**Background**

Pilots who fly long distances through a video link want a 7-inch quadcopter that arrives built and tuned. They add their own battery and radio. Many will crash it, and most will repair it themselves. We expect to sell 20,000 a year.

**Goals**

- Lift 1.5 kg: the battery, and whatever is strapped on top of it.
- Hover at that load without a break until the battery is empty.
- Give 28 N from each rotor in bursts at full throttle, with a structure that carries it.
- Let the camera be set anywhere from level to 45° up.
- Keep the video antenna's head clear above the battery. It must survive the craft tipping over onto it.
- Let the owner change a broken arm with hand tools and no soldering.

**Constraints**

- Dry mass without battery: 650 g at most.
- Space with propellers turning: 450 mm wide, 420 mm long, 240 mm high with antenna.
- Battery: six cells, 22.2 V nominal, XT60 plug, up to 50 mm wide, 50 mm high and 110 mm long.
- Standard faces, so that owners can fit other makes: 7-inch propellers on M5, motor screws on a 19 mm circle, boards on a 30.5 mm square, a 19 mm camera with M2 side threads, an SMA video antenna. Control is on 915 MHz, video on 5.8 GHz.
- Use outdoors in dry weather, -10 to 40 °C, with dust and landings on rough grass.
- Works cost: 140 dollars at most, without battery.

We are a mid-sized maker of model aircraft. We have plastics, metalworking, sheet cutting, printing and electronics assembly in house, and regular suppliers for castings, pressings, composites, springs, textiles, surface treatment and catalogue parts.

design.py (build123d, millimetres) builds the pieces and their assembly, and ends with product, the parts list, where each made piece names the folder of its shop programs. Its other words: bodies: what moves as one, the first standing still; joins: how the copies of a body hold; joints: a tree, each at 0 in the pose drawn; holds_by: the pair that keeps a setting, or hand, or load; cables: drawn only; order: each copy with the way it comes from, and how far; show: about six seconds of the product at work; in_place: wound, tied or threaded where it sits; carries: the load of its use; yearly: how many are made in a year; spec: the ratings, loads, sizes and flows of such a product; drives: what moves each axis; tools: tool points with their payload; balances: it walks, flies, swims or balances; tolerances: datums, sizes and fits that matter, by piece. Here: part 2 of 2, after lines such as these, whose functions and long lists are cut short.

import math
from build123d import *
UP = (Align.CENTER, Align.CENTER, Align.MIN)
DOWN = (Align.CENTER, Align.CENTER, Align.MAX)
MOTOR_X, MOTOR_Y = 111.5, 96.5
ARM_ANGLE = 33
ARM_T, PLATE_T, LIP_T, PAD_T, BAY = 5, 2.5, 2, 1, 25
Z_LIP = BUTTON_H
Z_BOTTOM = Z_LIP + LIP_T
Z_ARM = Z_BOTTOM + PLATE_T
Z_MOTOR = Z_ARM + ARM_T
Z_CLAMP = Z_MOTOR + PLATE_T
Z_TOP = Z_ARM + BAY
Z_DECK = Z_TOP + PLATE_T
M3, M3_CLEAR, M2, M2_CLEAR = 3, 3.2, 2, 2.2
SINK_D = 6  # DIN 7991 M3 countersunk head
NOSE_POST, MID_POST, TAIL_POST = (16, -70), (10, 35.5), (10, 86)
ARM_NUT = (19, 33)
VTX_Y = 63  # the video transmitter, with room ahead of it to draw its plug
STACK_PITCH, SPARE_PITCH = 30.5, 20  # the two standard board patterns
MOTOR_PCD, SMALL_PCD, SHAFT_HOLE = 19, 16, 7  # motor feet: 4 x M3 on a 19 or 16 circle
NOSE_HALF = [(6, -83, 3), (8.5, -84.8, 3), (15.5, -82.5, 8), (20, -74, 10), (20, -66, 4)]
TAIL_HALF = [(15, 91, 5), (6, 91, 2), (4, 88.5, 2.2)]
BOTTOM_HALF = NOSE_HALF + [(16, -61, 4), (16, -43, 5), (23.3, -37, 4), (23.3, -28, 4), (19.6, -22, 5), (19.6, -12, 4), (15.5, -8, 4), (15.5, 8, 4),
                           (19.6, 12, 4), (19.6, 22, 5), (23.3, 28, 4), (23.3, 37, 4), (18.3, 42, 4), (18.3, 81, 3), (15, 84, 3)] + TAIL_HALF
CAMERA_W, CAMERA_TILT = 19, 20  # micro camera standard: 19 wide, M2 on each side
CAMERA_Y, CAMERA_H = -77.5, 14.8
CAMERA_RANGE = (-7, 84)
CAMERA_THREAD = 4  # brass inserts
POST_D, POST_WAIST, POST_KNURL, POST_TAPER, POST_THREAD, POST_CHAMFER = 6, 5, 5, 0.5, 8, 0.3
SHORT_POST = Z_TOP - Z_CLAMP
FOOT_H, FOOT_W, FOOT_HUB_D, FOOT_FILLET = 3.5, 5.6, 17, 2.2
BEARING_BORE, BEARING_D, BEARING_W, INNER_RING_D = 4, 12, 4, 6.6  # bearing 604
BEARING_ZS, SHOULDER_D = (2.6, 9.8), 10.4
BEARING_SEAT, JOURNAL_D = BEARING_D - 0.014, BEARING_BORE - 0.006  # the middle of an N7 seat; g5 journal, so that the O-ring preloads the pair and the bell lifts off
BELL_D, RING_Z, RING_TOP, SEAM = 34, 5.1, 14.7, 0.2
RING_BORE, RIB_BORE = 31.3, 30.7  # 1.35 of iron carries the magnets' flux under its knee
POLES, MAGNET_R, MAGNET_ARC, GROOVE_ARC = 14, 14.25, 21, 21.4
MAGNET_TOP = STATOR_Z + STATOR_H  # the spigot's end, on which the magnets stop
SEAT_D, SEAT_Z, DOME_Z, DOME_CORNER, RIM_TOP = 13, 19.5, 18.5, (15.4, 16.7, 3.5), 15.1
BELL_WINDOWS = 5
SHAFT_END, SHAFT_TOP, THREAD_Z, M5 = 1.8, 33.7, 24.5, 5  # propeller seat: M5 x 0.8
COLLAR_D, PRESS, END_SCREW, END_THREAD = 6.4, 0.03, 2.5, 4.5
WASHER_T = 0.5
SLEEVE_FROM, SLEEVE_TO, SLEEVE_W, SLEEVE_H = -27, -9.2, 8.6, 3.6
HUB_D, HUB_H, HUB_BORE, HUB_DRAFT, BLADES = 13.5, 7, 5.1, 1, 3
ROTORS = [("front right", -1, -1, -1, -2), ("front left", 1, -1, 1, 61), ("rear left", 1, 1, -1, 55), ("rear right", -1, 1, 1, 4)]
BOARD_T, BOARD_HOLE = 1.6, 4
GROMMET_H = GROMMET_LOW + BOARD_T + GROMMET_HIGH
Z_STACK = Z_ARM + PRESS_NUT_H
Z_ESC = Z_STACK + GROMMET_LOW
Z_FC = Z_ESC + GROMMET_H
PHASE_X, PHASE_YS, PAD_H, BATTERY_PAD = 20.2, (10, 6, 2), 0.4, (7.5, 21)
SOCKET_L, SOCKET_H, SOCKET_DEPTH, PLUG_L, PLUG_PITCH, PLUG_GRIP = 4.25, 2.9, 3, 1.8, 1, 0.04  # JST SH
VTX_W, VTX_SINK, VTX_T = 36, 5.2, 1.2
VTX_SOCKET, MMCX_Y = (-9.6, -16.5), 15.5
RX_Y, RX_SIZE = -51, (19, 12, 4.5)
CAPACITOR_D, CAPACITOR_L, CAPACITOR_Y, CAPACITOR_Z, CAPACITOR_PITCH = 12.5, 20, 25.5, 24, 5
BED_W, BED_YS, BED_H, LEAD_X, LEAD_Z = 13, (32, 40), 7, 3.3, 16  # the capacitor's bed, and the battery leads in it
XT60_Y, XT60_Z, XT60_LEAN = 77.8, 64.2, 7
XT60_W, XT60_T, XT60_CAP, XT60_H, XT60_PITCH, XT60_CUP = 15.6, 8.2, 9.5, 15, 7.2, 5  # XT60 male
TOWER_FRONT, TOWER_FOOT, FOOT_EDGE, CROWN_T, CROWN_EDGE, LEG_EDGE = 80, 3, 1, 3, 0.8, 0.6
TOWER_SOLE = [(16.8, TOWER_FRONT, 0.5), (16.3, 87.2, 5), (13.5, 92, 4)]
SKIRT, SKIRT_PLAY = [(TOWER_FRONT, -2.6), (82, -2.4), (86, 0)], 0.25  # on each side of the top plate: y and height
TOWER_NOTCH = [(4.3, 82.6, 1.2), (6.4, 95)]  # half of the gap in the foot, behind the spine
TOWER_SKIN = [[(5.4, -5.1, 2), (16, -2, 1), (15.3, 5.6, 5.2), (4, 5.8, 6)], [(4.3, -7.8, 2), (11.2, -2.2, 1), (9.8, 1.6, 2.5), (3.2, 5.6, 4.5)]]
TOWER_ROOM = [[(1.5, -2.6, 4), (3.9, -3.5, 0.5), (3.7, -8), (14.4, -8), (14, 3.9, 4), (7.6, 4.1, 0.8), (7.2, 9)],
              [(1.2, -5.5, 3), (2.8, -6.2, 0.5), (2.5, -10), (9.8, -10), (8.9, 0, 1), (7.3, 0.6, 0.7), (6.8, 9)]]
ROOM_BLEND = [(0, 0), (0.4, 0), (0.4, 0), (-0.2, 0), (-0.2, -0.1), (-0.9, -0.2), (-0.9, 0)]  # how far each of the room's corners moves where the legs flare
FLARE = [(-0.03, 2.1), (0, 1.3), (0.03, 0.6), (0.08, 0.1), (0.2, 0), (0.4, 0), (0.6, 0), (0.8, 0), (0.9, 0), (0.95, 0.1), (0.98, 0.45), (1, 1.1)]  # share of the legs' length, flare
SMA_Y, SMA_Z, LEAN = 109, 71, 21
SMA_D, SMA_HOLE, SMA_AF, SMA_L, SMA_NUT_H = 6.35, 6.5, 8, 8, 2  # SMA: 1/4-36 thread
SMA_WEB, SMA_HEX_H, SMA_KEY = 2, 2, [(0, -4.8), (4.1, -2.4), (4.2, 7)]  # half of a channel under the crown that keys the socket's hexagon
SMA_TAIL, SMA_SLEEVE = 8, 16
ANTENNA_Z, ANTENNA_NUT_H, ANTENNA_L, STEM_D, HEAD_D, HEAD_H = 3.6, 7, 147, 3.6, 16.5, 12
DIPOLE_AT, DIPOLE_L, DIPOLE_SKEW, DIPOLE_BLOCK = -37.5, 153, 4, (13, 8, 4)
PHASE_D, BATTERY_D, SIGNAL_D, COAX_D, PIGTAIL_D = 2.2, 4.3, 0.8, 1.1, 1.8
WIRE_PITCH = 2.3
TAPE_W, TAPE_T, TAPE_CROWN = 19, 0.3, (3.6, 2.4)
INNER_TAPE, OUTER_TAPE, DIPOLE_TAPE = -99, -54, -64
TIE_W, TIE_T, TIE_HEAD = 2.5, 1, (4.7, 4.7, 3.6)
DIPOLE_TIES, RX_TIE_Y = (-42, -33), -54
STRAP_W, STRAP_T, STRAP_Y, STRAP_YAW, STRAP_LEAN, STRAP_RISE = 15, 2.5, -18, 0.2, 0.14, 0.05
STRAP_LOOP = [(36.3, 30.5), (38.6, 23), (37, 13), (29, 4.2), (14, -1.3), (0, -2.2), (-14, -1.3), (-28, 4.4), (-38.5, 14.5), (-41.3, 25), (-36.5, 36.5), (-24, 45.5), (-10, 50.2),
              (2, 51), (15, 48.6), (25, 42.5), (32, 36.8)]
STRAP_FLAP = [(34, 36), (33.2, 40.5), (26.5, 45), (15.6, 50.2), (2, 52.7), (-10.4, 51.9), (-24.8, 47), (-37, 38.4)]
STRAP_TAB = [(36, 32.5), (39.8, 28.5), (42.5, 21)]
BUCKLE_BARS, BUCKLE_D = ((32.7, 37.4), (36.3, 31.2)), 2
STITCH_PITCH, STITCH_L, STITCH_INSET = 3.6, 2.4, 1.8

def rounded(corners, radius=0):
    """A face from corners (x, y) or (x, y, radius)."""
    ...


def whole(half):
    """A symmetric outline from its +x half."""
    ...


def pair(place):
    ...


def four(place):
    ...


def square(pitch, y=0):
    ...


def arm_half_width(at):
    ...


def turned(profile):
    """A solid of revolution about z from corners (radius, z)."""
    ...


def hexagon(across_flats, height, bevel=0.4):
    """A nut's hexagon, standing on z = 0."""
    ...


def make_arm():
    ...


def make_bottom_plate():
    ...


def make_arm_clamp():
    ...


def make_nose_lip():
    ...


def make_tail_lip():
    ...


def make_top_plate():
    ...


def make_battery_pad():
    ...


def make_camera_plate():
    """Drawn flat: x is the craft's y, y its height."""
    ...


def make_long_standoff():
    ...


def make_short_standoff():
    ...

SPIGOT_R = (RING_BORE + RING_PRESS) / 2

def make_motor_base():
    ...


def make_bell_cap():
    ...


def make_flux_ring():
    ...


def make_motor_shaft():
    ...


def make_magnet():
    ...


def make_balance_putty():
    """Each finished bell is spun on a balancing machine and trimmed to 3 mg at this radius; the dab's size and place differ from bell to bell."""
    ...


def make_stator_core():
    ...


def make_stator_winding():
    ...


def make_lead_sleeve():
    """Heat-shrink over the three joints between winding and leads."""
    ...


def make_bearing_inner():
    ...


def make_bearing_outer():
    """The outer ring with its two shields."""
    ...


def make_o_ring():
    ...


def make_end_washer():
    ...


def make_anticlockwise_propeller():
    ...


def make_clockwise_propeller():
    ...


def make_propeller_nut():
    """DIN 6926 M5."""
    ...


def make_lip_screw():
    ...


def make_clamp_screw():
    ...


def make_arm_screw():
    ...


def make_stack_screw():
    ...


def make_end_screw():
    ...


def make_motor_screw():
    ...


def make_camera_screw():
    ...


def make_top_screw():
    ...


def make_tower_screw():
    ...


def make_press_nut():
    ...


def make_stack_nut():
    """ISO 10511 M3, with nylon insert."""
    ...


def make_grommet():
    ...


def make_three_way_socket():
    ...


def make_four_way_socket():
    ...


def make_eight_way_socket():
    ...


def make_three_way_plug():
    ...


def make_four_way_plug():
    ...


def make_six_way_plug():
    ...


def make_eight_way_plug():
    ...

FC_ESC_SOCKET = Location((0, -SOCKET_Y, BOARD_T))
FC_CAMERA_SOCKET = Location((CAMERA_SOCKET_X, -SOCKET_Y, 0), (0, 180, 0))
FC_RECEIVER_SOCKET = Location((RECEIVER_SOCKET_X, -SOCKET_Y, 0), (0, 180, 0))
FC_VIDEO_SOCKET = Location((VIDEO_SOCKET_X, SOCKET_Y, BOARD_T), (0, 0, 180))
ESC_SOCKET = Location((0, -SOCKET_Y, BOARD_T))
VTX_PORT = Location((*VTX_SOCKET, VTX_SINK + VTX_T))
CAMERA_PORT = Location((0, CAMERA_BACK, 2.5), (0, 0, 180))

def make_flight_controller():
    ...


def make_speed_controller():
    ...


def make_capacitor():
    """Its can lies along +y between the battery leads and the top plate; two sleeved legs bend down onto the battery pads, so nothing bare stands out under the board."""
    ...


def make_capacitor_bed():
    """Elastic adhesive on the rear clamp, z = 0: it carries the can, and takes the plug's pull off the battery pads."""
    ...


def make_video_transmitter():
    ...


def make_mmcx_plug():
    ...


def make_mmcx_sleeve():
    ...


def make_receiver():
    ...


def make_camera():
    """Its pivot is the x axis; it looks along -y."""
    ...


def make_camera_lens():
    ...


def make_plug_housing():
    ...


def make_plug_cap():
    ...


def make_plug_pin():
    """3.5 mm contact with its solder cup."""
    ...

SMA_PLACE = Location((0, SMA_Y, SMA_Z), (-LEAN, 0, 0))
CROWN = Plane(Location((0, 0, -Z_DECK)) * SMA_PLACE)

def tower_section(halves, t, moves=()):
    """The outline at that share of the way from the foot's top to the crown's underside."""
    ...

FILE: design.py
def tower_blank():
    """It stands on the top plate, z = 0. A spine and two shells that curve round the screws grow from a skirted foot into the crown, which carries the antenna's socket."""
    skin = Solid.make_loft([tower_section(TOWER_SKIN, t) for t in (-0.02, 0.2, 0.45, 0.7, 0.95, 1.15)])
    room = Solid.make_loft([tower_section(TOWER_ROOM, t, [(x * flare, y * flare) for x, y in ROOM_BLEND]) for t, flare in FLARE])
    depth = -SKIRT[0][1]
    with BuildPart() as foot:
        with BuildSketch(Plane.XY.offset(-depth)):
            add(rounded(whole(TOWER_SOLE)))
        extrude(amount=depth + TOWER_FOOT)
        fillet(foot.edges().group_by(Axis.Z)[-1], FOOT_EDGE)
        with BuildSketch(Plane.YZ):
            add(rounded(SKIRT + [(SMA_Y, 0), (SMA_Y, -2 * depth), (TOWER_FRONT, -2 * depth)]))
        extrude(amount=2 * TOWER_SOLE[0][0], both=True, mode=Mode.SUBTRACT)
        with Locations((0, TAIL_POST[1])):
            Box(2 * (TAIL_HALF[0][0] + SKIRT_PLAY), 20, depth, align=DOWN, mode=Mode.SUBTRACT)
    with BuildPart() as tower:
        add(skin)
        split(bisect_by=CROWN, keep=Keep.BOTTOM)
        fillet(tower.faces().sort_by(Axis.Z)[-1].edges(), CROWN_EDGE)
        add(room, mode=Mode.SUBTRACT)
        fillet(tower.edges(Select.NEW).sort_by(SortBy.LENGTH)[-6:], LEG_EDGE)
        add(foot.part)
        with BuildSketch():
            add(rounded(whole(TOWER_NOTCH)))
        extrude(amount=TOWER_FOOT, mode=Mode.SUBTRACT)
        with BuildSketch(CROWN):
            Circle(SMA_HOLE / 2)
        extrude(amount=-SMA_WEB, mode=Mode.SUBTRACT)
        with BuildSketch(CROWN.offset(-SMA_WEB)):
            add(rounded(whole(SMA_KEY)))
        extrude(amount=SMA_WEB - CROWN_T, mode=Mode.SUBTRACT)
    return tower.part


def make_tower():
    with BuildPart() as tower:
        add(tower_blank())
        with Locations(*[(*post, TOWER_FOOT) for post in pair(TAIL_POST)]):
            CounterSinkHole(M3_CLEAR / 2, SINK_D / 2, TOWER_FOOT, counter_sink_angle=90)
    return tower.part


def make_sma_socket():
    """z = 0 is the tower's top face."""
    z, flats = -SMA_WEB, hexagon(SMA_AF, SMA_HEX_H, 0.3)
    body = turned([(0, z - SMA_TAIL + 2), (0.95, z - SMA_TAIL + 2), (0.95, z - SMA_TAIL), (1.3, z - SMA_TAIL), (1.3, z - 4), (2.4, z - 4), (2.4, z - 1), (SMA_D / 2, z - 1),
                   (SMA_D / 2, SMA_L - 0.4), (SMA_D / 2 - 0.4, SMA_L), (0, SMA_L)])
    with BuildPart() as part:
        add(body)
        with Locations((0, 0, z - SMA_HEX_H)):
            add(flats)
    return part.part


def make_sma_sleeve():
    """Heat-shrink over the pigtail's crimp."""
    z, bore = -SMA_WEB, PIGTAIL_D / 2 + 0.05
    return turned([(1.3, z - 4), (1.6, z - 4), (1.6, z - SMA_TAIL - 0.5), (1.25, z - SMA_TAIL - 1.5), (1.25, z - SMA_SLEEVE), (bore, z - SMA_SLEEVE), (bore, z - SMA_TAIL), (1.3, z - SMA_TAIL)])


def make_sma_nut():
    flats = hexagon(SMA_AF, SMA_NUT_H, 0.3)
    with BuildPart() as nut:
        add(flats)
        Hole(SMA_D / 2)
    return nut.part


def make_antenna_connector():
    flats = hexagon(SMA_AF, ANTENNA_NUT_H - 1)
    with BuildPart() as nut:
        with Locations((0, 0, ANTENNA_Z)):
            Cylinder(SMA_AF / 2 - 0.2, 1, align=UP)
        with Locations((0, 0, ANTENNA_Z + 1)):
            add(flats)
        Cylinder(SMA_D / 2, SMA_L, align=UP, mode=Mode.SUBTRACT)
    return nut.part


def make_video_antenna():
    foot, neck, r = ANTENNA_Z + ANTENNA_NUT_H, ANTENNA_L - HEAD_H, STEM_D / 2
    return turned([(0, foot), (3.1, foot), (2.9, foot + 2), (2.9, foot + 11), (2.4, foot + 12), (2.4, foot + 17), (r, foot + 17.5), (r, neck - 4.5), (2.5, neck - 4.5), (2.7, neck),
                   (HEAD_D / 2, neck, 1), (HEAD_D / 2 - 0.3, ANTENNA_L, 1.3), (0, ANTENNA_L)])


def make_dipole_hub():
    """It hangs under the arm, z = 0; the elements run along y."""
    with BuildPart() as hub:
        Box(*DIPOLE_BLOCK, align=DOWN)
        with Locations(Location((0, 0, -DIPOLE_BLOCK[2] / 2), (0, 0, DIPOLE_SKEW))):
            Cylinder(1.8, 17, rotation=(90, 0, 0))
            Cylinder(0.65, 17, rotation=(90, 0, 0), mode=Mode.SUBTRACT)
        with Locations((-DIPOLE_BLOCK[0] / 2, 0, -DIPOLE_BLOCK[2] / 2)):
            Cylinder(COAX_D / 2 + 0.05, 4, rotation=(0, 90, 0), mode=Mode.SUBTRACT)
    return hub.part


def make_dipole_element():
    with BuildPart() as wire:
        with BuildSketch(Plane.XZ.offset(1)):
            Circle(0.65)
        extrude(amount=DIPOLE_L / 2 - 1)
    return wire.part


# ---------------------------------------------------------------- tape, ties and strap
def grown(corners, by):
    """The outline that lies that far outside a convex one, with round corners."""
    points, out = [Vector(*c) for c in corners], []
    for k, p in enumerate(points):
        a, b = (points[k - 1] - p).normalized(), (points[(k + 1) % len(points)] - p).normalized()
        q = p - (a + b).normalized() * (by / math.sin(math.radians(a.get_angle(b)) / 2))
        out.append((q.X, q.Y, by))
    return rounded(out)


def wrap_outline(at, below=()):
    """Round the arm and its wires; z = 0 is the arm's top."""
    w = arm_half_width(at) + 0.02
    return whole([*below, (w, -ARM_T), (w, 0), TAPE_CROWN])


def tape(start):
    ends = [(Plane.YZ.offset(at), wrap_outline(at)) for at in (start, start + TAPE_W)]
    with BuildPart() as wrap:
        loft([plane * grown(outline, TAPE_T) for plane, outline in ends], ruled=True)
        loft([plane * rounded(outline) for plane, outline in ends], ruled=True, mode=Mode.SUBTRACT)
    return wrap.part


def make_inner_tape():
    return tape(INNER_TAPE)


def make_outer_tape():
    return tape(OUTER_TAPE)


def make_dipole_tape():
    return tape(DIPOLE_TAPE)


def tie(outline, head, turn):
    """A cable tie drawn tight round an outline in the xy plane; its head stands outward from "head"."""
    with BuildPart() as part:
        with BuildSketch():
            add(grown(outline, TIE_T))
            add(rounded(outline), mode=Mode.SUBTRACT)
        extrude(amount=TIE_W / 2, both=True)
        with BuildSketch(Plane(Location(head, (0, 0, turn)) * Location(Plane.YZ.offset(0.3)))):
            RectangleRounded(*TIE_HEAD[:2], 0.9)
        extrude(amount=TIE_HEAD[2])
        with Locations(Location(head, (0, 0, turn)) * Location((TIE_HEAD[2] + 0.3, 0))):
            Box(2, 1.6, TIE_W + 0.4, mode=Mode.SUBTRACT)
            Box(2, TIE_T, TIE_W)
    return part.part


def make_dipole_tie():
    at = DIPOLE_TIES[0] - TIE_W / 2
    return tie(wrap_outline(at, [(DIPOLE_BLOCK[1] / 2, -ARM_T - DIPOLE_BLOCK[2])]), (arm_half_width(at), -1.2), 0)


def make_transmitter_tie():
    x0, x1, top = STACK_PITCH / 2 - 0.2 + TIE_T, BOTTOM_HALF[-5][0], VTX_SINK + VTX_T
    return tie([(x0, -PLATE_T), (x1, -PLATE_T), (x1, top), (x0, top)], (x1 - 0.6, top), 90)


def make_receiver_tie():
    w = BOTTOM_HALF[len(NOSE_HALF)][0]
    return tie(whole([(w, -PLATE_T), (w, 0), (RX_SIZE[0] / 2 - 0.7, RX_SIZE[2])]), (5, RX_SIZE[2]), 90)


def strap_point(x, z, across=0):
    return Vector(x, STRAP_Y - STRAP_YAW * x - STRAP_LEAN * z + across, z * (1 + STRAP_RISE * across / STRAP_W))


def strap_side(line, side, t):
    """The point of the band's face on the left (1) or right (-1) of its way, at t of its length, and its way there."""
    p, way = line.position_at(t), line.tangent_at(t)
    return p + Vector(-way.Y, way.X) * (side * STRAP_T / 2), way


def strap_band(middle, inset=0):
    line, steps, edges = Edge.make_spline([Vector(*p) for p in middle]), 3 * len(middle), []
    for across in (inset, STRAP_W - inset):
        a, b = ([strap_point(*tuple(strap_side(line, side, k / steps)[0])[:2], across) for k in range(steps + 1)] for side in (1, -1))
        a_line, b_line = (Edge.make_spline(p, parameters=list(range(steps + 1))) for p in (a, b[::-1]))
        edges.append(Wire([a_line, Edge.make_line(a[-1], b[-1]), b_line, Edge.make_line(b[0], a[0])]))
    return Solid.make_loft(edges, ruled=True)


def stitches(middle, side, start, end):
    line, out = Edge.make_spline([Vector(*p) for p in middle]), []
    for k in range(int((end - start) * line.length / STITCH_PITCH)):
        p, way = strap_side(line, side, start + k * STITCH_PITCH / line.length)
        along = strap_point(way.X, way.Y) - strap_point(0, 0)
        for across in (STITCH_INSET, STRAP_W - STITCH_INSET):
            out.append(Plane(strap_point(p.X, p.Y, across), along, (-way.Y, 0, way.X)).location)
    return out


def cross_stitches(middle, side, t):
    p, way = strap_side(Edge.make_spline([Vector(*p) for p in middle]), side, t)
    along = strap_point(way.X, way.Y) - strap_point(0, 0)
    return [Plane(strap_point(p.X, p.Y, STRAP_W / 2 + k * (STITCH_L + 0.6)), along, (-way.Y, 0, way.X)).location for k in (-1, 0, 1)]


def make_buckle():
    a, b = (strap_point(*bar, STRAP_W / 2) for bar in BUCKLE_BARS)
    bar = (strap_point(*BUCKLE_BARS[0], 1) - strap_point(*BUCKLE_BARS[0])).normalized() * (STRAP_W / 2 + 2.2)
    with BuildPart() as buckle:
        with BuildLine() as ring:
            FilletPolyline(a - bar, a + bar, b + bar, b - bar, radius=1.8, close=True)
        with BuildSketch(Plane(origin=a, z_dir=bar)):
            Circle(BUCKLE_D / 2)
        sweep(path=ring.line)
    return buckle.part


def make_battery_strap():
    """Hook-and-loop strap: through the buckle and back over itself."""
    flap, tip = strap_band(STRAP_FLAP, -0.3), strap_point(*STRAP_FLAP[-1], STRAP_W / 2)
    flap = flap.fillet(5, [e for e in flap.edges() if abs(e.length - STRAP_T) < 0.3 and (e.center() - tip).length < STRAP_W])
    with BuildPart() as strap:
        for band in (strap_band(STRAP_LOOP), flap, strap_band(STRAP_TAB, 0.6)):
            add(band)
        for radius, length, mode in ((2.8, STRAP_W - 0.6, Mode.ADD), (BUCKLE_D / 2, STRAP_W + 4, Mode.SUBTRACT)):  # the eyes round the buckle's bars
            with Locations(*[Plane(origin=strap_point(*bar, STRAP_W / 2), z_dir=strap_point(*bar, 1) - strap_point(*bar)) for bar in BUCKLE_BARS]):
                Cylinder(radius, length, mode=mode)
        with Locations(*stitches(STRAP_FLAP, -1, 0.14, 0.96), *stitches(STRAP_LOOP, -1, 0.03, 0.22), *stitches(STRAP_LOOP, -1, 0.36, 0.6)):
            Box(STITCH_L, 0.5, 0.5)
        with Locations(*cross_stitches(STRAP_FLAP, -1, 0.97), *cross_stitches(STRAP_LOOP, -1, 0.025)):
            Box(0.5, STITCH_L, 0.5)
    return strap.part


# ---------------------------------------------------------------- places
def arm_place(side, end):
    """On the arm's top under the motor, x outward along the arm."""
    return Location((side * MOTOR_X, end * MOTOR_Y, Z_MOTOR), (0, 0, math.degrees(math.atan2(end * math.sin(math.radians(ARM_ANGLE)), side * math.cos(math.radians(ARM_ANGLE))))))


OVER = Rot(180, 0, 0)
MOTORS = [arm_place(side, end) for _, side, end, _, _ in ROTORS]
ARMS = [motor * (Pos(0, 0, -ARM_T) if side == end else OVER) for motor, (_, side, end, _, _) in zip(MOTORS, ROTORS)]
BELLS = [Location((side * MOTOR_X, end * MOTOR_Y, Z_MOTOR), (0, 0, angle)) for _, side, end, _, angle in ROTORS]
ESC, FC, VTX = Pos(0, 0, Z_ESC), Pos(0, 0, Z_FC), Pos(0, VTX_Y, Z_ARM)
CAMERA = Location((0, CAMERA_Y, Z_ARM + CAMERA_H), (-CAMERA_TILT, 0, 0))
XT60 = Location((0, XT60_Y, XT60_Z), (-XT60_LEAN, 0, 0))
MMCX = VTX * Pos(1.5, MMCX_Y, VTX_SINK + VTX_T)
DIPOLE = MOTORS[0] * Pos(DIPOLE_AT, 0, -ARM_T)
LONG_POSTS = pair(NOSE_POST) + pair(TAIL_POST)

if __name__ == "__main__":
    arm, clamp, camera_plate = make_arm(), make_arm_clamp(), make_camera_plate()
    long_standoff, short_standoff, press_nut = make_long_standoff(), make_short_standoff(), make_press_nut()
    lip_screw, arm_screw, clamp_screw, stack_screw, stack_nut = make_lip_screw(), make_arm_screw(), make_clamp_screw(), make_stack_screw(), make_stack_nut()
    top_screw, tower_screw, motor_screw, camera_screw = make_top_screw(), make_tower_screw(), make_motor_screw(), make_camera_screw()
    base, core, winding, sleeve = make_motor_base(), make_stator_core(), make_stator_winding(), make_lead_sleeve()
    outer_ring, inner_ring, cap, ring, magnet, shaft = make_bearing_outer(), make_bearing_inner(), make_bell_cap(), make_flux_ring(), make_magnet(), make_motor_shaft()
    putty, o_ring, end_washer, end_screw, propeller_nut = make_balance_putty(), make_o_ring(), make_end_washer(), make_end_screw(), make_propeller_nut()
    clockwise, anticlockwise = make_clockwise_propeller(), make_anticlockwise_propeller()
    grommet, four_way_socket, pin, element = make_grommet(), make_four_way_socket(), make_plug_pin(), make_dipole_element()
    three_way_plug, four_way_plug, eight_way_plug = make_three_way_plug(), make_four_way_plug(), make_eight_way_plug()
    inner_tape, outer_tape, dipole_tie, transmitter_tie = make_inner_tape(), make_outer_tape(), make_dipole_tie(), make_transmitter_tie()
    assembly = Compound(children=[
        Pos(0, 0, Z_BOTTOM) * make_bottom_plate(),  # Bottom plate-1
        *[place * arm for place in ARMS],  # Arm
        *[Location((0, 0, Z_MOTOR), (0, 0, turn)) * clamp for turn in (180, 0)],  # Arm clamp
        Pos(0, 0, Z_LIP) * make_nose_lip(),  # Nose lip-1
        Pos(0, 0, Z_LIP) * make_tail_lip(),  # Tail lip-1
        Pos(0, 0, Z_TOP) * make_top_plate(),  # Top plate-1
        Pos(0, 0, Z_DECK) * make_battery_pad(),  # Battery pad-1
        *[Pos(x, 0, Z_ARM) * Plane.YZ.location * camera_plate for x in (-CAMERA_W / 2 - PLATE_T, CAMERA_W / 2)],  # Camera plate
        *[Pos(x, y, Z_ARM) * long_standoff for x, y in LONG_POSTS],  # Long standoff
        *[Pos(x, y, Z_CLAMP) * short_standoff for x, y in four(MID_POST)],  # Short standoff
        *[Pos(x, y, Z_ARM) * press_nut for x, y in square(STACK_PITCH)],  # Press nut
        *[Pos(x, y, Z_CLAMP) * press_nut for x, y in four(ARM_NUT)],  # Press nut
        *[Pos(x, y, Z_LIP) * OVER * lip_screw for x, y in LONG_POSTS],  # Lip screw
        *[Pos(x, y, Z_BOTTOM) * OVER * arm_screw for x, y in four(MID_POST)],  # Arm screw
        *[Pos(x, y, Z_BOTTOM) * OVER * clamp_screw for x, y in four(ARM_NUT)],  # Clamp screw
        *[Pos(x, y, Z_BOTTOM) * OVER * stack_screw for x, y in square(STACK_PITCH)],  # Stack screw
        *[Pos(x, y, Z_DECK) * top_screw for x, y in pair(NOSE_POST) + four(MID_POST)],  # Top screw
        *[Pos(x, y, Z_DECK + TOWER_FOOT) * tower_screw for x, y in pair(TAIL_POST)],  # Tower screw
        *[motor * base for motor in MOTORS],  # Motor base
        *[motor * core for motor in MOTORS],  # Stator core
        *[motor * winding for motor in MOTORS],  # Stator winding
        *[motor * sleeve for motor in MOTORS],  # Lead sleeve
        *[motor * Pos(0, 0, z) * outer_ring for motor in MOTORS for z in BEARING_ZS],  # Bearing outer ring
        *[bell * Pos(0, 0, z) * inner_ring for bell in BELLS for z in BEARING_ZS],  # Bearing inner ring
        *[motor * Rot(0, 0, 45 + 90 * k) * Pos(MOTOR_PCD / 2, 0, -ARM_T) * OVER * motor_screw for motor in MOTORS for k in range(4)],  # Motor screw
        *[bell * cap for bell in BELLS],  # Bell cap
        *[bell * ring for bell in BELLS],  # Flux ring
        *[bell * Rot(0, 0, 360 * k / POLES) * magnet for bell in BELLS for k in range(POLES)],  # Magnet
        *[bell * putty for bell in BELLS],  # Balance putty
        *[bell * shaft for bell in BELLS],  # Motor shaft
        *[bell * Pos(0, 0, (SHAFT_END + BEARING_ZS[0]) / 2) * o_ring for bell in BELLS],  # O-ring
        *[bell * Pos(0, 0, SHAFT_END - WASHER_T) * end_washer for bell in BELLS],  # End washer
        *[bell * Pos(0, 0, SHAFT_END - WASHER_T) * OVER * end_screw for bell in BELLS],  # End screw
        *[bell * Pos(0, 0, SEAT_Z) * clockwise for bell in BELLS[0::2]],  # Clockwise propeller
        *[bell * Pos(0, 0, SEAT_Z) * anticlockwise for bell in BELLS[1::2]],  # Anticlockwise propeller
        *[bell * Pos(0, 0, SEAT_Z + HUB_H) * propeller_nut for bell in BELLS],  # Propeller nut
        *[Pos(x, y, Z_STACK + k * GROMMET_H) * grommet for k in (0, 1) for x, y in square(STACK_PITCH)],  # Grommet
        *[Pos(x, y, Z_STACK + 2 * GROMMET_H) * stack_nut for x, y in square(STACK_PITCH)],  # Stack nut
        ESC * make_speed_controller(),  # Speed controller-1
        Pos(0, CAPACITOR_Y, CAPACITOR_Z) * make_capacitor(),  # Capacitor-1
        Pos(0, 0, Z_CLAMP) * make_capacitor_bed(),  # Capacitor bed-1
        FC * make_flight_controller(),  # Flight controller-1
        FC * FC_ESC_SOCKET * make_eight_way_socket(),  # Eight-way socket-1
        FC * FC_CAMERA_SOCKET * make_three_way_socket(),  # Three-way socket-1
        *[FC * place * four_way_socket for place in (FC_RECEIVER_SOCKET, FC_VIDEO_SOCKET)],  # Four-way socket
        *[place * eight_way_plug for place in (FC * FC_ESC_SOCKET, ESC * ESC_SOCKET)],  # Eight-way plug
        *[place * three_way_plug for place in (FC * FC_CAMERA_SOCKET, CAMERA * CAMERA_PORT)],  # Three-way plug
        *[FC * place * four_way_plug for place in (FC_RECEIVER_SOCKET, FC_VIDEO_SOCKET)],  # Four-way plug
        VTX * VTX_PORT * make_six_way_plug(),  # Six-way plug-1
        VTX * make_video_transmitter(),  # Video transmitter-1
        MMCX * make_mmcx_plug(),  # MMCX plug-1
        MMCX * make_mmcx_sleeve(),  # MMCX sleeve-1
        *[Location((0, VTX_Y + end * STACK_PITCH / 2, Z_ARM), (0, 0, turn)) * Plane.XZ.location * transmitter_tie for end in (-1, 1) for turn in (180, 0)],  # Transmitter tie
        Pos(0, RX_Y, Z_ARM) * make_receiver(),  # Receiver-1
        Pos(0, RX_TIE_Y, Z_ARM) * Plane.XZ.location * make_receiver_tie(),  # Receiver tie-1
        CAMERA * make_camera(),  # Camera-1
        CAMERA * make_camera_lens(),  # Camera lens-1
        *[CAMERA * Rot(0, side * 90, 0) * Pos(0, 0, CAMERA_W / 2 + PLATE_T) * camera_screw for side in (-1, 1)],  # Camera screw
        XT60 * make_plug_housing(),  # Plug housing-1
        XT60 * make_plug_cap(),  # Plug cap-1
        *[XT60 * Pos(x, y) * pin for x, y in pair((XT60_PITCH / 2, 0))],  # Plug pin
        Pos(0, 0, Z_DECK) * make_tower(),  # Tower-1
        SMA_PLACE * Rot(0, 0, 30) * make_sma_socket(),  # SMA socket-1
        SMA_PLACE * make_sma_sleeve(),  # SMA sleeve-1
        SMA_PLACE * make_sma_nut(),  # SMA nut-1
        SMA_PLACE * make_antenna_connector(),  # Antenna connector-1
        SMA_PLACE * make_video_antenna(),  # Video antenna-1
        DIPOLE * make_dipole_hub(),  # Dipole hub-1
        *[DIPOLE * Location((0, 0, -DIPOLE_BLOCK[2] / 2), (0, 0, DIPOLE_SKEW + turn)) * element for turn in (0, 180)],  # Dipole element
        *[MOTORS[0] * Plane.YZ.offset(at).location * dipole_tie for at in DIPOLE_TIES],  # Dipole tie
        *[motor * inner_tape for motor in MOTORS],  # Inner tape
        *[motor * outer_tape for motor in MOTORS[1:]],  # Outer tape
        MOTORS[0] * make_dipole_tape(),  # Dipole tape-1
        Pos(0, 0, Z_TOP) * make_battery_strap(),  # Battery strap-1
        Pos(0, 0, Z_TOP) * make_buckle(),  # Buckle-1
    ])


# ---------------------------------------------------------------- the product
def copies(name, *numbers):
    return [f"{name}-{n}" for n in numbers]


def run(name, first, count):
    return copies(name, *range(first, first + count))


def spot(place, *p):
    return (place * Pos(*p)).position


def way(place, *d):
    return spot(place, *d) - place.position


def cable(d, finish, points, start, end, last="frame"):
    """Through the points, leaving along start and arriving along end."""
    p = [Vector(q) for q in points]
    ways = [Vector(start), *((b - a).normalized() + (c - b).normalized() for a, b, c in zip(p, p[1:], p[2:])), Vector(end)]
    bodies = ["frame"] * (len(p) - 1) + [last]
    return {"d": d, "finish": finish, "through": [[b, [round(v, 2) for v in q], [round(v, 3) for v in w.normalized()]] for b, q, w in zip(bodies, p, ways)]}


def phase_wires(side, end):
    """Three wires from the motor along the arm, round the clamp to their pads."""
    motor, z = arm_place(1, 1), PHASE_D / 2 + 0.1
    bends = [[(23.1, 36.5, 15.7), (22.6, 24, 16.4)], [(25, 35, 14.1), (25, 18, 15.2)], [(27.1, 33.5, 12.8), (27.4, 15, 14.2)]]
    out = []
    for k, (bend, pad) in enumerate(zip(bends, PHASE_YS)):
        v = (1 - k) * WIRE_PITCH
        points = [spot(motor, SLEEVE_FROM + 2, v, z + 0.2)] + [spot(motor, u, v, z) for u in (OUTER_TAPE + TAPE_W, INNER_TAPE + 6, INNER_TAPE + 1)]
        points += [*bend, (PHASE_X + 0.4, pad, Z_ESC + BOARD_T + PAD_H + PHASE_D / 2)]
        fold = lambda p: (side * Vector(p).X, end * Vector(p).Y, Vector(p).Z)
        out.append(cable(PHASE_D, "black silicone", [fold(p) for p in points], fold(way(motor, -1, 0, 0)), fold((-0.3 - 0.6 * k, -1, -0.1))))
    return out


def battery_lead(side, finish):
    x, z = XT60_PITCH / 2, Z_CLAMP + BATTERY_D / 2 + 0.1
    bed = [(LEAD_X, y, LEAD_Z) for y in (BED_YS[0], BED_YS[0] + 1, BED_YS[1], CAPACITOR_Y + CAPACITOR_L - 2)]
    points = [(BATTERY_PAD[0] - 0.7, BATTERY_PAD[1] + 0.5, z), *bed, (2.9, 55, 21), (2.5, 63.5, 33.5), (2.9, 71, 43.5), (x, 76, 54), spot(XT60, x, 0, XT60_CUP)]
    return cable(BATTERY_D, finish, [(side * a, b, c) for a, b, c in points], (-0.55 * side, 1, 0), way(XT60, 0, 0, 1))


def terminal(socket_place, ways, k):
    """Where wire k ends in a plug."""
    return spot(socket_place, (k - (ways - 1) / 2) * PLUG_PITCH, 0.5 - PLUG_L, SOCKET_H / 2)


def signal_wires():
    out = []
    for k, colour in enumerate(("black", "red", "white", "yellow", "orange", "blue", "red", "white")):
        a, b = terminal(FC * FC_ESC_SOCKET, 8, k), terminal(ESC * ESC_SOCKET, 8, k)
        out.append(cable(SIGNAL_D, f"{colour} silicone", [a, (a + b) / 2 + Vector(0, -0.5 - GROMMET_H / 2), b], (0, -1, 0), (0, 1, 0)))
    for k, colour in enumerate(("red", "black", "yellow")):
        a, b = terminal(FC * FC_CAMERA_SOCKET, 3, k), terminal(CAMERA * CAMERA_PORT, 3, k)
        out.append(cable(SIGNAL_D, f"{colour} silicone", [a, (6 - k, -33, 18), (4.5 - k, -44, 28.5), (2.5 - k, -56, 16.5), b], (0, -1, 0), way(CAMERA, 0, -1, 0), "camera"))  # slack for full tilt
    for k, colour in enumerate(("red", "black", "yellow", "green")):
        a = terminal(FC * FC_RECEIVER_SOCKET, 4, k)
        out.append(cable(SIGNAL_D, f"{colour} silicone", [a, (-3 - k, -MID_POST[1], 17.5), (-3 - k, -44, 15.5), (-3 - k, RX_Y + 3.5, Z_ARM + RX_SIZE[2])], (0, -1, 0), (0, -0.3, -1)))
    for k, colour in enumerate(("red", "black", "yellow", "white")):
        a, b = terminal(FC * FC_VIDEO_SOCKET, 4, k), terminal(VTX * VTX_PORT, 6, 3 - k)
        out.append(cable(SIGNAL_D, f"{colour} silicone", [a, (-10.5 - k, 28, 20.5 + 0.3 * k), (-13.8 - k, MID_POST[1], 15.5 + 0.5 * k), b], (0, 1, 0), (0, 1, 0)))
    return out


def coaxial_leads():
    arm, z = MOTORS[0], COAX_D / 2 + 0.05
    hub = spot(DIPOLE, 1 - DIPOLE_BLOCK[0] / 2, 0, -DIPOLE_BLOCK[2] / 2)
    dipole = [(-RX_SIZE[0] / 2, RX_Y + 3, Z_ARM + 2.5), (-17, -46.5, Z_MOTOR + 1), *[spot(arm, INNER_TAPE + u, 4.4, z) for u in (0, 4, TAPE_W - 3, TAPE_W)],
              *[spot(arm, *p) for p in ((-75.5, 6.1, 0.3), (-71.5, 6.3, -2.5), (-67.5, 5.9, -5.6), (-63, 4, -6), (-55, 1, -6.3))], hub]
    pigtail = [*[spot(SMA_PLACE, 0, 0, -SMA_WEB - u) for u in (SMA_TAIL - 1, SMA_SLEEVE, SMA_SLEEVE + 1)], (-0.5, 102, 49), (-2, 105.5, 41), (-3, 108, 32), (-2, 101.5, 25.5), (0, 92, 27.5), (1.2, 83.5, 28.5),
               *[spot(MMCX, 0, 0, u) for u in (10.5, 9.5, 4.5)]]
    return [cable(COAX_D, "black plastic", dipole, (-1, 0, 0), way(arm, 1, 0, 0)), cable(PIGTAIL_D, "#d2a890 plastic", pigtail, way(SMA_PLACE, 0, 0, -1), (0, 0, -1))]


def put(names, origin=(0, 0, 1), travel=30):
    return {"put": names if isinstance(names, list) else [names], "from": list(origin), "travel": travel}


def wound(names):
    return {"put": names, "in_place": "wound"}


def tied(names):
    return {"put": names, "in_place": "tied"}


def poured(names):
    return {"put": names, "in_place": "poured"}


BELOW = (0, 0, -1)


def motor_steps(n):
    bell = {"group": f"bell {n}", "steps": [{"put": [f"Bell cap-{n}"]}, put(f"Motor shaft-{n}", BELOW, 25), put(f"Flux ring-{n}", BELOW, 15),
                                            put(run("Magnet", POLES * (n - 1) + 1, POLES), BELOW, 12),
                                            {"put": [f"Balance putty-{n}"], "path": [list(way(BELLS[n - 1] * Rot(0, 0, 180 / BELL_WINDOWS), -4, 0, 0)), [0, 0, -15]]}]}
    return {"group": f"motor {n}", "steps": [
        {"put": [f"Motor base-{n}"]},
        put([f"Bearing outer ring-{2 * n - 1}", f"Bearing inner ring-{2 * n - 1}"], BELOW, 10),
        put([f"Bearing outer ring-{2 * n}", f"Bearing inner ring-{2 * n}"], travel=10),
        put([f"Stator core-{n}", f"Stator winding-{n}", f"Lead sleeve-{n}"], travel=20),
        bell, put(f"@bell {n}", travel=20),
        put(f"O-ring-{n}", BELOW, 8), put(f"End washer-{n}", BELOW, 8), put(f"End screw-{n}", BELOW, 10)]}


def propeller_copy(n):
    return f"{'Clockwise' if ROTORS[n - 1][3] < 0 else 'Anticlockwise'} propeller-{(n + 1) // 2}"

def rotor_copies(n):
    return ([f"{name}-{n}" for name in ("Bell cap", "Flux ring", "Balance putty", "Motor shaft", "O-ring", "End washer", "End screw", "Propeller nut")]
            + [propeller_copy(n)] + run("Bearing inner ring", 2 * n - 1, 2) + run("Magnet", POLES * (n - 1) + 1, POLES))


def motor_joins(n):
    return ([[f"Stator core-{n}", f"Motor base-{n}", "glue"], [f"Motor shaft-{n}", f"Bell cap-{n}", "press"], [f"Flux ring-{n}", f"Bell cap-{n}", "press"]]
            + [[f"Balance putty-{n}", f"Bell cap-{n}", "glue"]]
            + [[m, f"Flux ring-{n}", "glue"] for m in run("Magnet", POLES * (n - 1) + 1, POLES)]
            + [[b, f"Motor base-{n}", "press"] for b in run("Bearing outer ring", 2 * n - 1, 2)]
            + [[f"End screw-{n}", f"Motor shaft-{n}", "glue"]] + [[s, f"Motor base-{n}", "glue"] for s in run("Motor screw", 4 * n - 3, 4)])


def made(name, material, finish, **more):
    return {name: {"folder": name.lower().replace(" ", "_"), "material": material, "finish": finish, **more}}


def bought(name, sold_as, material, finish, grams, **more):
    return {name: {"bought": sold_as, "material": material, "finish": finish, "grams": grams, **more}}


def thread(male, d, pitch, start, end):
    return {"male": male, "d": d, "pitch": pitch, "from": list(start), "to": list(end)}


def axial(male, d, pitch, z0, z1):
    return [thread(male, d, pitch, (0, 0, z0), (0, 0, z1))]


def post_threads(length):
    return axial(False, M3, 0.5, 0, POST_THREAD) + axial(False, M3, 0.5, length, length - POST_THREAD)


STIFF, STIFF_LOOK, LIGHT, LIGHT_LOOK = "aluminium 7075-T6", "#26272a anodised", "phenolic laminate", "#26272a plastic"
BRIGHT, DARK_SCREW = "nickel", "blackened steel"
STATOR = "wound stator 2807 for a brushless outrunner motor, 12 slots, 1300 KV, 65 A in bursts, with leads"
BEARING = "ball bearing 604 ZZ, 4 x 12 x 4, radial clearance 8 to 13 um"
CAMERA_UNIT = "analog micro FPV camera 19 x 19, 1200 TVL, 2.1 mm lens, 5 V"
XT60_UNIT = "XT60 male battery plug with cap, 60 A"
MMCX_UNIT = "MMCX coaxial plug"
SMA_UNIT = "SMA bulkhead socket on an RG178 pigtail"
ANTENNA_UNIT = "5.8 GHz lollipop antenna, 150 mm, SMA"
DIPOLE_UNIT = "915 MHz T dipole antenna with coaxial lead"
STRAP_UNIT = "hook-and-loop battery strap 15 x 300 with buckle"
TAPE, TIE = "PVC insulating tape, 19 mm", "cable tie 2.5 x 100, nylon, 80 N"
SMA_PITCH = 25.4 / 36
SOCKETS = ["Eight-way socket-1", "Three-way socket-1", "Four-way socket-1", "Four-way socket-2"]
PLUGS = [("Eight-way plug-1", SOCKETS[0], FC * FC_ESC_SOCKET), ("Eight-way plug-2", "Speed controller-1", ESC * ESC_SOCKET), ("Three-way plug-1", SOCKETS[1], FC * FC_CAMERA_SOCKET),
         ("Four-way plug-1", SOCKETS[2], FC * FC_RECEIVER_SOCKET), ("Four-way plug-2", SOCKETS[3], FC * FC_VIDEO_SOCKET), ("Six-way plug-1", "Video transmitter-1", VTX * VTX_PORT)]
ALONG_ANTENNA = way(SMA_PLACE, 0, 0, 1)
FOUR = (1, 2, 3, 4)

product = {
    "name": "7-inch FPV quadcopter",
    "yearly": 20000,
    "balances": True,
    "pieces": {
        **made("Bottom plate", STIFF, STIFF_LOOK), **made("Arm", STIFF, STIFF_LOOK), **made("Arm clamp", LIGHT, LIGHT_LOOK), **made("Top plate", "FR4", LIGHT_LOOK),
        **made("Nose lip", LIGHT, LIGHT_LOOK), **made("Tail lip", LIGHT, LIGHT_LOOK), **made("Camera plate", LIGHT, LIGHT_LOOK),
        **made("Battery pad", "rubber EPDM", "#333336 rubber"),
        **made("Long standoff", "aluminium 6061-T6", "#6f9fc8 anodised", threads=post_threads(BAY)),
        **made("Short standoff", "aluminium 6061-T6", "#6f9fc8 anodised", threads=post_threads(SHORT_POST)),
        **made("Motor base", "aluminium 7075-T6", BRIGHT, threads=[thread(False, M3, 0.5, (x, y, 0), (x, y, FOOT_H)) for x, y in square(MOTOR_PCD / math.sqrt(2))]),
        **made("Bell cap", "aluminium 7075-T6", BRIGHT),
        **made("Flux ring", "free-cutting steel 11SMnPb30", BRIGHT),
        **made("Motor shaft", "stainless steel 420", "stainless steel", threads=axial(True, M5, 0.8, SHAFT_TOP, THREAD_Z) + axial(False, END_SCREW, 0.45, SHAFT_END, SHAFT_END + END_THREAD)),
        **made("Clockwise propeller", "PC", "#a915c8 plastic"), **made("Anticlockwise propeller", "PC", "#a915c8 plastic"),
        **made("Tower", "TPU", "#a88d58 plastic"),
        **made("Flight controller", "FR4", "black"),
        "Press nut": {"bought": "CLINCH M3"},
        "Lip screw": {"bought": "ISO7380 M3x10", "finish": DARK_SCREW},
        "Clamp screw": {"bought": "ISO7380 M3x12", "finish": DARK_SCREW},
        "Arm screw": {"bought": "ISO7380 M3x16", "finish": DARK_SCREW},
        "Stack screw": {"bought": "ISO7380 M3x25", "finish": DARK_SCREW},
        "Motor screw": {"bought": "ISO4762 M3x8", "finish": DARK_SCREW},
        "Camera screw": {"bought": "ISO4762 M2x6", "finish": DARK_SCREW},
        "End screw": {"bought": "ISO7380 M2.5x4"},
        "End washer": {"bought": "ISO7089 M2.5"},
        "O-ring": {"bought": "ORING 4x1"},
        "Stack nut": {"bought": "ISO10511 M3", "finish": DARK_SCREW},
        **bought("Top screw", "countersunk socket screw M3 x 8, DIN 7991, gold finish", "steel", "gold", 0.5, threads=axial(True, M3, 0.5, (M3 - SINK_D) / 2, -8)),
        **bought("Tower screw", "countersunk socket screw M3 x 12, DIN 7991, gold finish", "steel", "gold", 0.7, threads=axial(True, M3, 0.5, (M3 - SINK_D) / 2, -12)),
        **bought("Propeller nut", "flange lock nut M5 with nylon insert, DIN 6926", "steel", "zinc steel", 2, threads=axial(False, M5, 0.8, 0, 6.7)),
        **bought("Stator core", STATOR, "electrical steel", "dark grey steel", 13),
        **bought("Stator winding", STATOR, "copper", "copper", 8),
        **bought("Lead sleeve", STATOR, "polyolefin", "black rubber", 0.4),
        **bought("Magnet", "arc magnet N52SH, 7 x 5.5 x 1.4", "neodymium", BRIGHT, 0.4),
        **bought("Balance putty", "two-part epoxy balancing putty", "epoxy", "#2f62b8 plastic", 0.01),
        **bought("Bearing outer ring", BEARING, "bearing steel", "steel", 1.5),
        **bought("Bearing inner ring", BEARING, "bearing steel", "steel", 0.6),
        **bought("Grommet", "M3 damping grommet for a 4 mm board hole", "silicone", "#e6cf12 rubber", 0.2),
        **bought("Speed controller", "four-channel brushless speed controller, 3 to 6S, 4 x 60 A, 70 A burst, 30.5 mm holes", "FR4", "#1b1b1d plastic", 16),
        **bought("Capacitor", "low-ESR electrolytic capacitor 1500 uF 35 V, 12.5 x 20, legs sleeved", "aluminium", "black plastic", 3.8),
        **bought("Capacitor bed", "neutral-cure silicone adhesive for electronics", "silicone", "black rubber", 0.3),
        **bought("Video transmitter", "5.8 GHz video transmitter module, 1.6 W, 7 to 28 V, 36 x 36, with heat sink", "aluminium", "#55565a paint", 16.8),
        **bought("Receiver", "ELRS 915 MHz radio receiver module, 5 V, sleeved", "FR4", "#2c2f33 plastic", 1.5),
        **bought("Camera", CAMERA_UNIT, "ABS", "#2a2a2d plastic", 5.4, threads=[thread(False, M2, 0.4, (s * CAMERA_W / 2, 0, 0), (s * (CAMERA_W / 2 - CAMERA_THREAD), 0, 0)) for s in (-1, 1)]),
        **bought("Camera lens", CAMERA_UNIT, "glass", "#07100d plastic", 0.6),
        **{k: v for ways, name in ((3, "Three"), (4, "Four"), (8, "Eight")) for k, v in bought(f"{name}-way socket", f"JST SH side-entry socket, {ways} ways", "PA6", "#e6dcc3 plastic", 0.03 * ways).items()},
        **{k: v for ways, name in ((3, "Three"), (4, "Four"), (6, "Six"), (8, "Eight")) for k, v in bought(f"{name}-way plug", f"JST SH plug, {ways} ways", "PBT", "white plastic", 0.02 * ways).items()},
        **bought("Plug housing", XT60_UNIT, "PA6", "#ffd400 plastic", 1.6),
        **bought("Plug cap", XT60_UNIT, "PA6", "#5b5d61 plastic", 0.8),
        **bought("Plug pin", XT60_UNIT, "brass", "gold", 1.2),
        **bought("MMCX plug", MMCX_UNIT, "brass", "gold", 0.4),
        **bought("MMCX sleeve", MMCX_UNIT, "polyolefin", "black rubber", 0.02),
        **bought("SMA socket", SMA_UNIT, "brass", "gold", 3, threads=axial(True, SMA_D, SMA_PITCH, SMA_L, -SMA_WEB)),
        **bought("SMA sleeve", SMA_UNIT, "polyolefin", "black rubber", 0.05),
        **bought("SMA nut", "SMA panel nut 1/4-36", "brass", "gold", 0.4, threads=axial(False, SMA_D, SMA_PITCH, 0, SMA_NUT_H)),
        **bought("Antenna connector", ANTENNA_UNIT, "brass", "gold", 2, threads=axial(False, SMA_D, SMA_PITCH, ANTENNA_Z, SMA_L)),
        **bought("Video antenna", ANTENNA_UNIT, "PC", "black plastic", 7.5),
        **bought("Dipole hub", DIPOLE_UNIT, "PVC", "black plastic", 0.8),
        **bought("Dipole element", DIPOLE_UNIT, "insulated steel wire", "#1268b8 plastic", 0.4),
        **{k: v for name in ("Dipole", "Transmitter", "Receiver") for k, v in bought(f"{name} tie", TIE, "pa66", "black plastic", 0.2, flexible=True).items()},
        **{k: v for name in ("Inner", "Outer", "Dipole") for k, v in bought(f"{name} tape", TAPE, "PVC", "#303033 plastic", 0.3, flexible=True).items()},
        **bought("Battery strap", STRAP_UNIT, "fabric", "#2b2b2e fabric", 7),
        **bought("Buckle", STRAP_UNIT, "steel", BRIGHT, 1.2),
    },
    "bodies": {
        "frame": ["Bottom plate-1"],
        **{f"{name} rotor": rotor_copies(n) for n, (name, *_) in enumerate(ROTORS, 1)},
        "camera": ["Camera-1", "Camera lens-1", "Three-way plug-2", "Camera screw-1", "Camera screw-2"],
    },
    # The strap is a closed loop round the top plate, and needs no join. The frame's screws have removable thread lock too
    "joins": [
        *[join for n in FOUR for join in motor_joins(n)],
        *[[nut, "Bottom plate-1", "press"] for nut in run("Press nut", 1, 4)],
        *[[f"Press nut-{5 + k}", f"Arm clamp-{1 + k // 2}", "press"] for k in range(4)],
        *[[name, "Bottom plate-1", "press"] for name in run("Camera plate", 1, 2)],
        ["Battery pad-1", "Top plate-1", "glue"],
        ["Capacitor-1", "Speed controller-1", "solder"],
        *[["Capacitor bed-1", other, "glue"] for other in ("Capacitor-1", "Arm clamp-2")],
        *[[name, "Flight controller-1", "solder"] for name in SOCKETS],
        *[[name, seat, "press"] for name, seat, _ in PLUGS],
        ["Three-way plug-2", "Camera-1", "press"],
        ["Camera lens-1", "Camera-1", "glue"],
        *[[name, "Camera-1", "glue"] for name in run("Camera screw", 1, 2)],  # a thread-locking patch on each screw
        ["MMCX plug-1", "Video transmitter-1", "press"],  # it snaps in by a spring ring
        *[[name, other, "tie"] for name in run("Transmitter tie", 1, 4) for other in ("Video transmitter-1", "Bottom plate-1")],
        *[["Receiver tie-1", other, "tie"] for other in ("Receiver-1", "Bottom plate-1")],
        *[[name, other, "tie"] for name in run("Dipole tie", 1, 2) for other in ("Dipole hub-1", "Arm-1")],
        *[[f"Inner tape-{n}", f"Arm-{n}", "glue"] for n in FOUR],
        *[[name, f"Arm-{n}", "glue"] for n, name in enumerate(["Dipole tape-1"] + run("Outer tape", 1, 3), 1)],
    ],
    "tolerances": {
        # The flux ring's press fit carries the motor's torque
        **{name: {"features": [{"at": [r, 0, (MAGNET_TOP + RING_TOP) / 2], "size": band}]} for name, r, band in (("Bell cap", SPIGOT_R, "h7"), ("Flux ring", RING_BORE / 2, "H7"))},
        # Both bearing seats are 12 N7, so that the outer rings don't creep under the rotor's unbalance
        "Motor base": {"features": [{"at": [BEARING_SEAT / 2, 0, z + BEARING_W / 2], "size": "JS7"} for z in BEARING_ZS]},
    },
    "joints": [
        *[{"name": name, "type": "hinge", "on": "frame", "moves": f"{name} rotor", "at": [side * MOTOR_X, end * MOTOR_Y, Z_MOTOR], "axis": [0, 0, hand]} for name, side, end, hand, _ in ROTORS],
        {"name": "camera tilt", "type": "hinge", "on": "frame", "moves": "camera", "at": list(CAMERA.position), "axis": [-1, 0, 0],
         "range": [angle - CAMERA_TILT for angle in CAMERA_RANGE], "holds_by": ["Camera screw-1", "Camera plate-1"]},
    ],
    # 1300 rpm a volt is 7.3 mN m an ampere: 0.22 N m at 30 A, 0.45 at 62 A; 21,500 rpm under load
    "drives": [{"joint": name, "by": [f"Stator core-{n}", f"Flux ring-{n}"], "rated": 0.22, "peak": 0.45, "speed": 21500 * 6, "brake": False} for n, (name, *_) in enumerate(ROTORS, 1)],
    "tools": [{"on": "Battery pad-1", "at": [0, 0, Z_DECK + PAD_T], "payload_kg": 1.5}],
    "carries": [{"on": ["Battery pad-1"], "newtons": 15}],
    # Battery rail, 22.2 V (25.2 V full), from a 6S pack that is sold apart: 10 A in hover without load, 35 A with 1.5 kg, 60 A lasting at most, up to 250 A for one second.
    # It runs through the XT60 plug and two 12 AWG leads to the speed controller, with the 1500 uF capacitor and a surge diode across it; there is no fuse.
    # Motors: one 60 A channel each (70 A burst), three 18 AWG wires; position from back EMF, braking electric, so no encoder or brake leads.
    # The drives' rating is each motor's own; plug and pack bear all four at it only in bursts, so after one second above 60 A at the shunt the flight controller eases the throttle back to 60 A.
    # Eight-wire harness: battery rail (0.5 A drawn, 1 A a contact), ground, four throttle signals, current sense and telemetry, to the flight controller.
    # Its two 2.5 A converters are rated 60 V, behind a surge diode that clamps at 42 V. 5 V, 0.5 A drawn: camera (three wires, with video), and the 4.5 V rail.
    # 4.5 V, through one diode from 5 V and one from USB: receiver (four wires, with its serial link), and 3.3 V, 0.3 A, for processor, gyro, barometer, overlay and flash.
    # 9 V, 0.7 A drawn: video transmitter (four wires, with video and control), which is held at 25 mW until the motors are armed. Coaxial leads: transmitter to tower, receiver to dipole.
    # Stop: the radio's arming switch or loss of signal ends the throttle signals; pulling the XT60 plug cuts all power.
    "cables": [
        *[wire for _, side, end, _, _ in ROTORS for wire in phase_wires(side, end)],
        battery_lead(-1, "#e8431c silicone"), battery_lead(1, "black silicone"),
        *signal_wires(), *coaxial_leads(),
    ],
    "order": [
        {"put": ["Bottom plate-1"]},
        put(run("Press nut", 1, 4), travel=8),
        put(run("Stack screw", 1, 4), BELOW),
        *[put(f"Arm-{n}") for n in FOUR],
        *[step for n in (1, 2) for step in ({"group": f"clamp {n}", "steps": [{"put": [f"Arm clamp-{n}"]}, put(run("Press nut", 3 + 2 * n, 2), travel=8)]}, put(f"@clamp {n}"))],
        put(run("Clamp screw", 1, 4), BELOW, 20), put(run("Arm screw", 1, 4), BELOW, 20), put(run("Short standoff", 1, 4), travel=15),
        put(["Nose lip-1", "Tail lip-1"], BELOW, 10), put(run("Lip screw", 1, 4), BELOW, 15), put(run("Long standoff", 1, 4), travel=15),
        *[step for n in FOUR for step in (motor_steps(n), put(f"@motor {n}", travel=20), put(run("Motor screw", 4 * n - 3, 4), BELOW, 15))],
        # The MMCX plug and the SMA socket are the two ends of one pigtail
        {"group": "transmitter", "steps": [{"put": ["Video transmitter-1"]}, put(["MMCX plug-1", "MMCX sleeve-1"], travel=10)]},
        put("@transmitter"), tied(run("Transmitter tie", 1, 4)),
        {"group": "speed controller", "steps": [{"put": ["Speed controller-1"]}, put(run("Grommet", 1, 4), BELOW, 12), put("Capacitor-1", travel=15)]},
        put("@speed controller"),
        # The battery plug hangs on its leads, and goes edgewise through the top plate's rear window as that is laid on
        {"group": "battery plug", "steps": [{"put": ["Plug housing-1", "Plug cap-1", "Plug pin-1", "Plug pin-2"]}]}, put("@battery plug"), poured(["Capacitor bed-1"]),
        {"group": "flight controller", "steps": [{"put": ["Flight controller-1"]}, put(SOCKETS[::3], travel=8), put(SOCKETS[1:3], BELOW, 8), put(run("Grommet", 5, 4), BELOW, 12)]},
        put("@flight controller"), put(run("Stack nut", 1, 4), travel=12),
        put("Receiver-1"), tied(["Receiver tie-1"]),
        *[put(name, way(place, 0, -1, 0), SOCKET_DEPTH + 0.3) for name, _, place in PLUGS],
        put(["Dipole hub-1", "Dipole element-1", "Dipole element-2"], BELOW, 15),
        wound(run("Inner tape", 1, 4) + run("Outer tape", 1, 3) + ["Dipole tape-1"]), tied(run("Dipole tie", 1, 2)),
        {"group": "camera", "steps": [{"put": ["Camera-1", "Camera lens-1"]}, put("Three-way plug-2", way(CAMERA, 0, 1, 0), 8), put("Camera plate-1", (-1, 0, 0), 10), put("Camera plate-2", (1, 0, 0), 10),
                                      put("Camera screw-1", (-1, 0, 0), 10), put("Camera screw-2", (1, 0, 0), 10)]},
        put("@camera", travel=35),
        put("Top plate-1", travel=12), put(run("Top screw", 1, 6), travel=12), put("Battery pad-1", travel=8),
        {"group": "tower", "steps": [{"put": ["Tower-1"]}, put(["SMA socket-1", "SMA sleeve-1"], -ALONG_ANTENNA, 12), put("SMA nut-1", ALONG_ANTENNA, 12)]},
        put("@tower", travel=15), put(run("Tower screw", 1, 2), travel=15),
        put(["Antenna connector-1", "Video antenna-1"], ALONG_ANTENNA, 12),
        put("Buckle-1", (1, 0, 0)), {"put": ["Battery strap-1"], "in_place": "threaded"},  # the buckle comes sewn to the strap
        put([propeller_copy(n) for n in FOUR], travel=20), put(run("Propeller nut", 1, 4), travel=12),
    ],
    "show": [
        {"move": {"camera tilt": -CAMERA_TILT}, "seconds": 0.6},
        {"move": {"camera tilt": 30}, "seconds": 0.8},
        {"move": {"camera tilt": 5, **{name: 360 for name, *_ in ROTORS}}, "seconds": 1.2},
        {"move": {name: 3240 for name, *_ in ROTORS}, "seconds": 3.6, "steady": True},
    ],
    "spec": {"grams": 580, "volts": 22.2, "mates": [["Motor base-1", "PCD 19"], ["Motor shaft-1", "M5"], ["Flight controller-1", "holes 30.5"]],
             # Full throttle: 28 N a rotor, of which a 1.5 kg load takes at most 85 N in all
             "loads": [*[{"on": f"Motor base-{n}", "newtons": 28, "way": [0, 0, 1]} for n in FOUR], {"on": "Battery pad-1", "newtons": 85, "way": [0, 0, -1]}]},
}
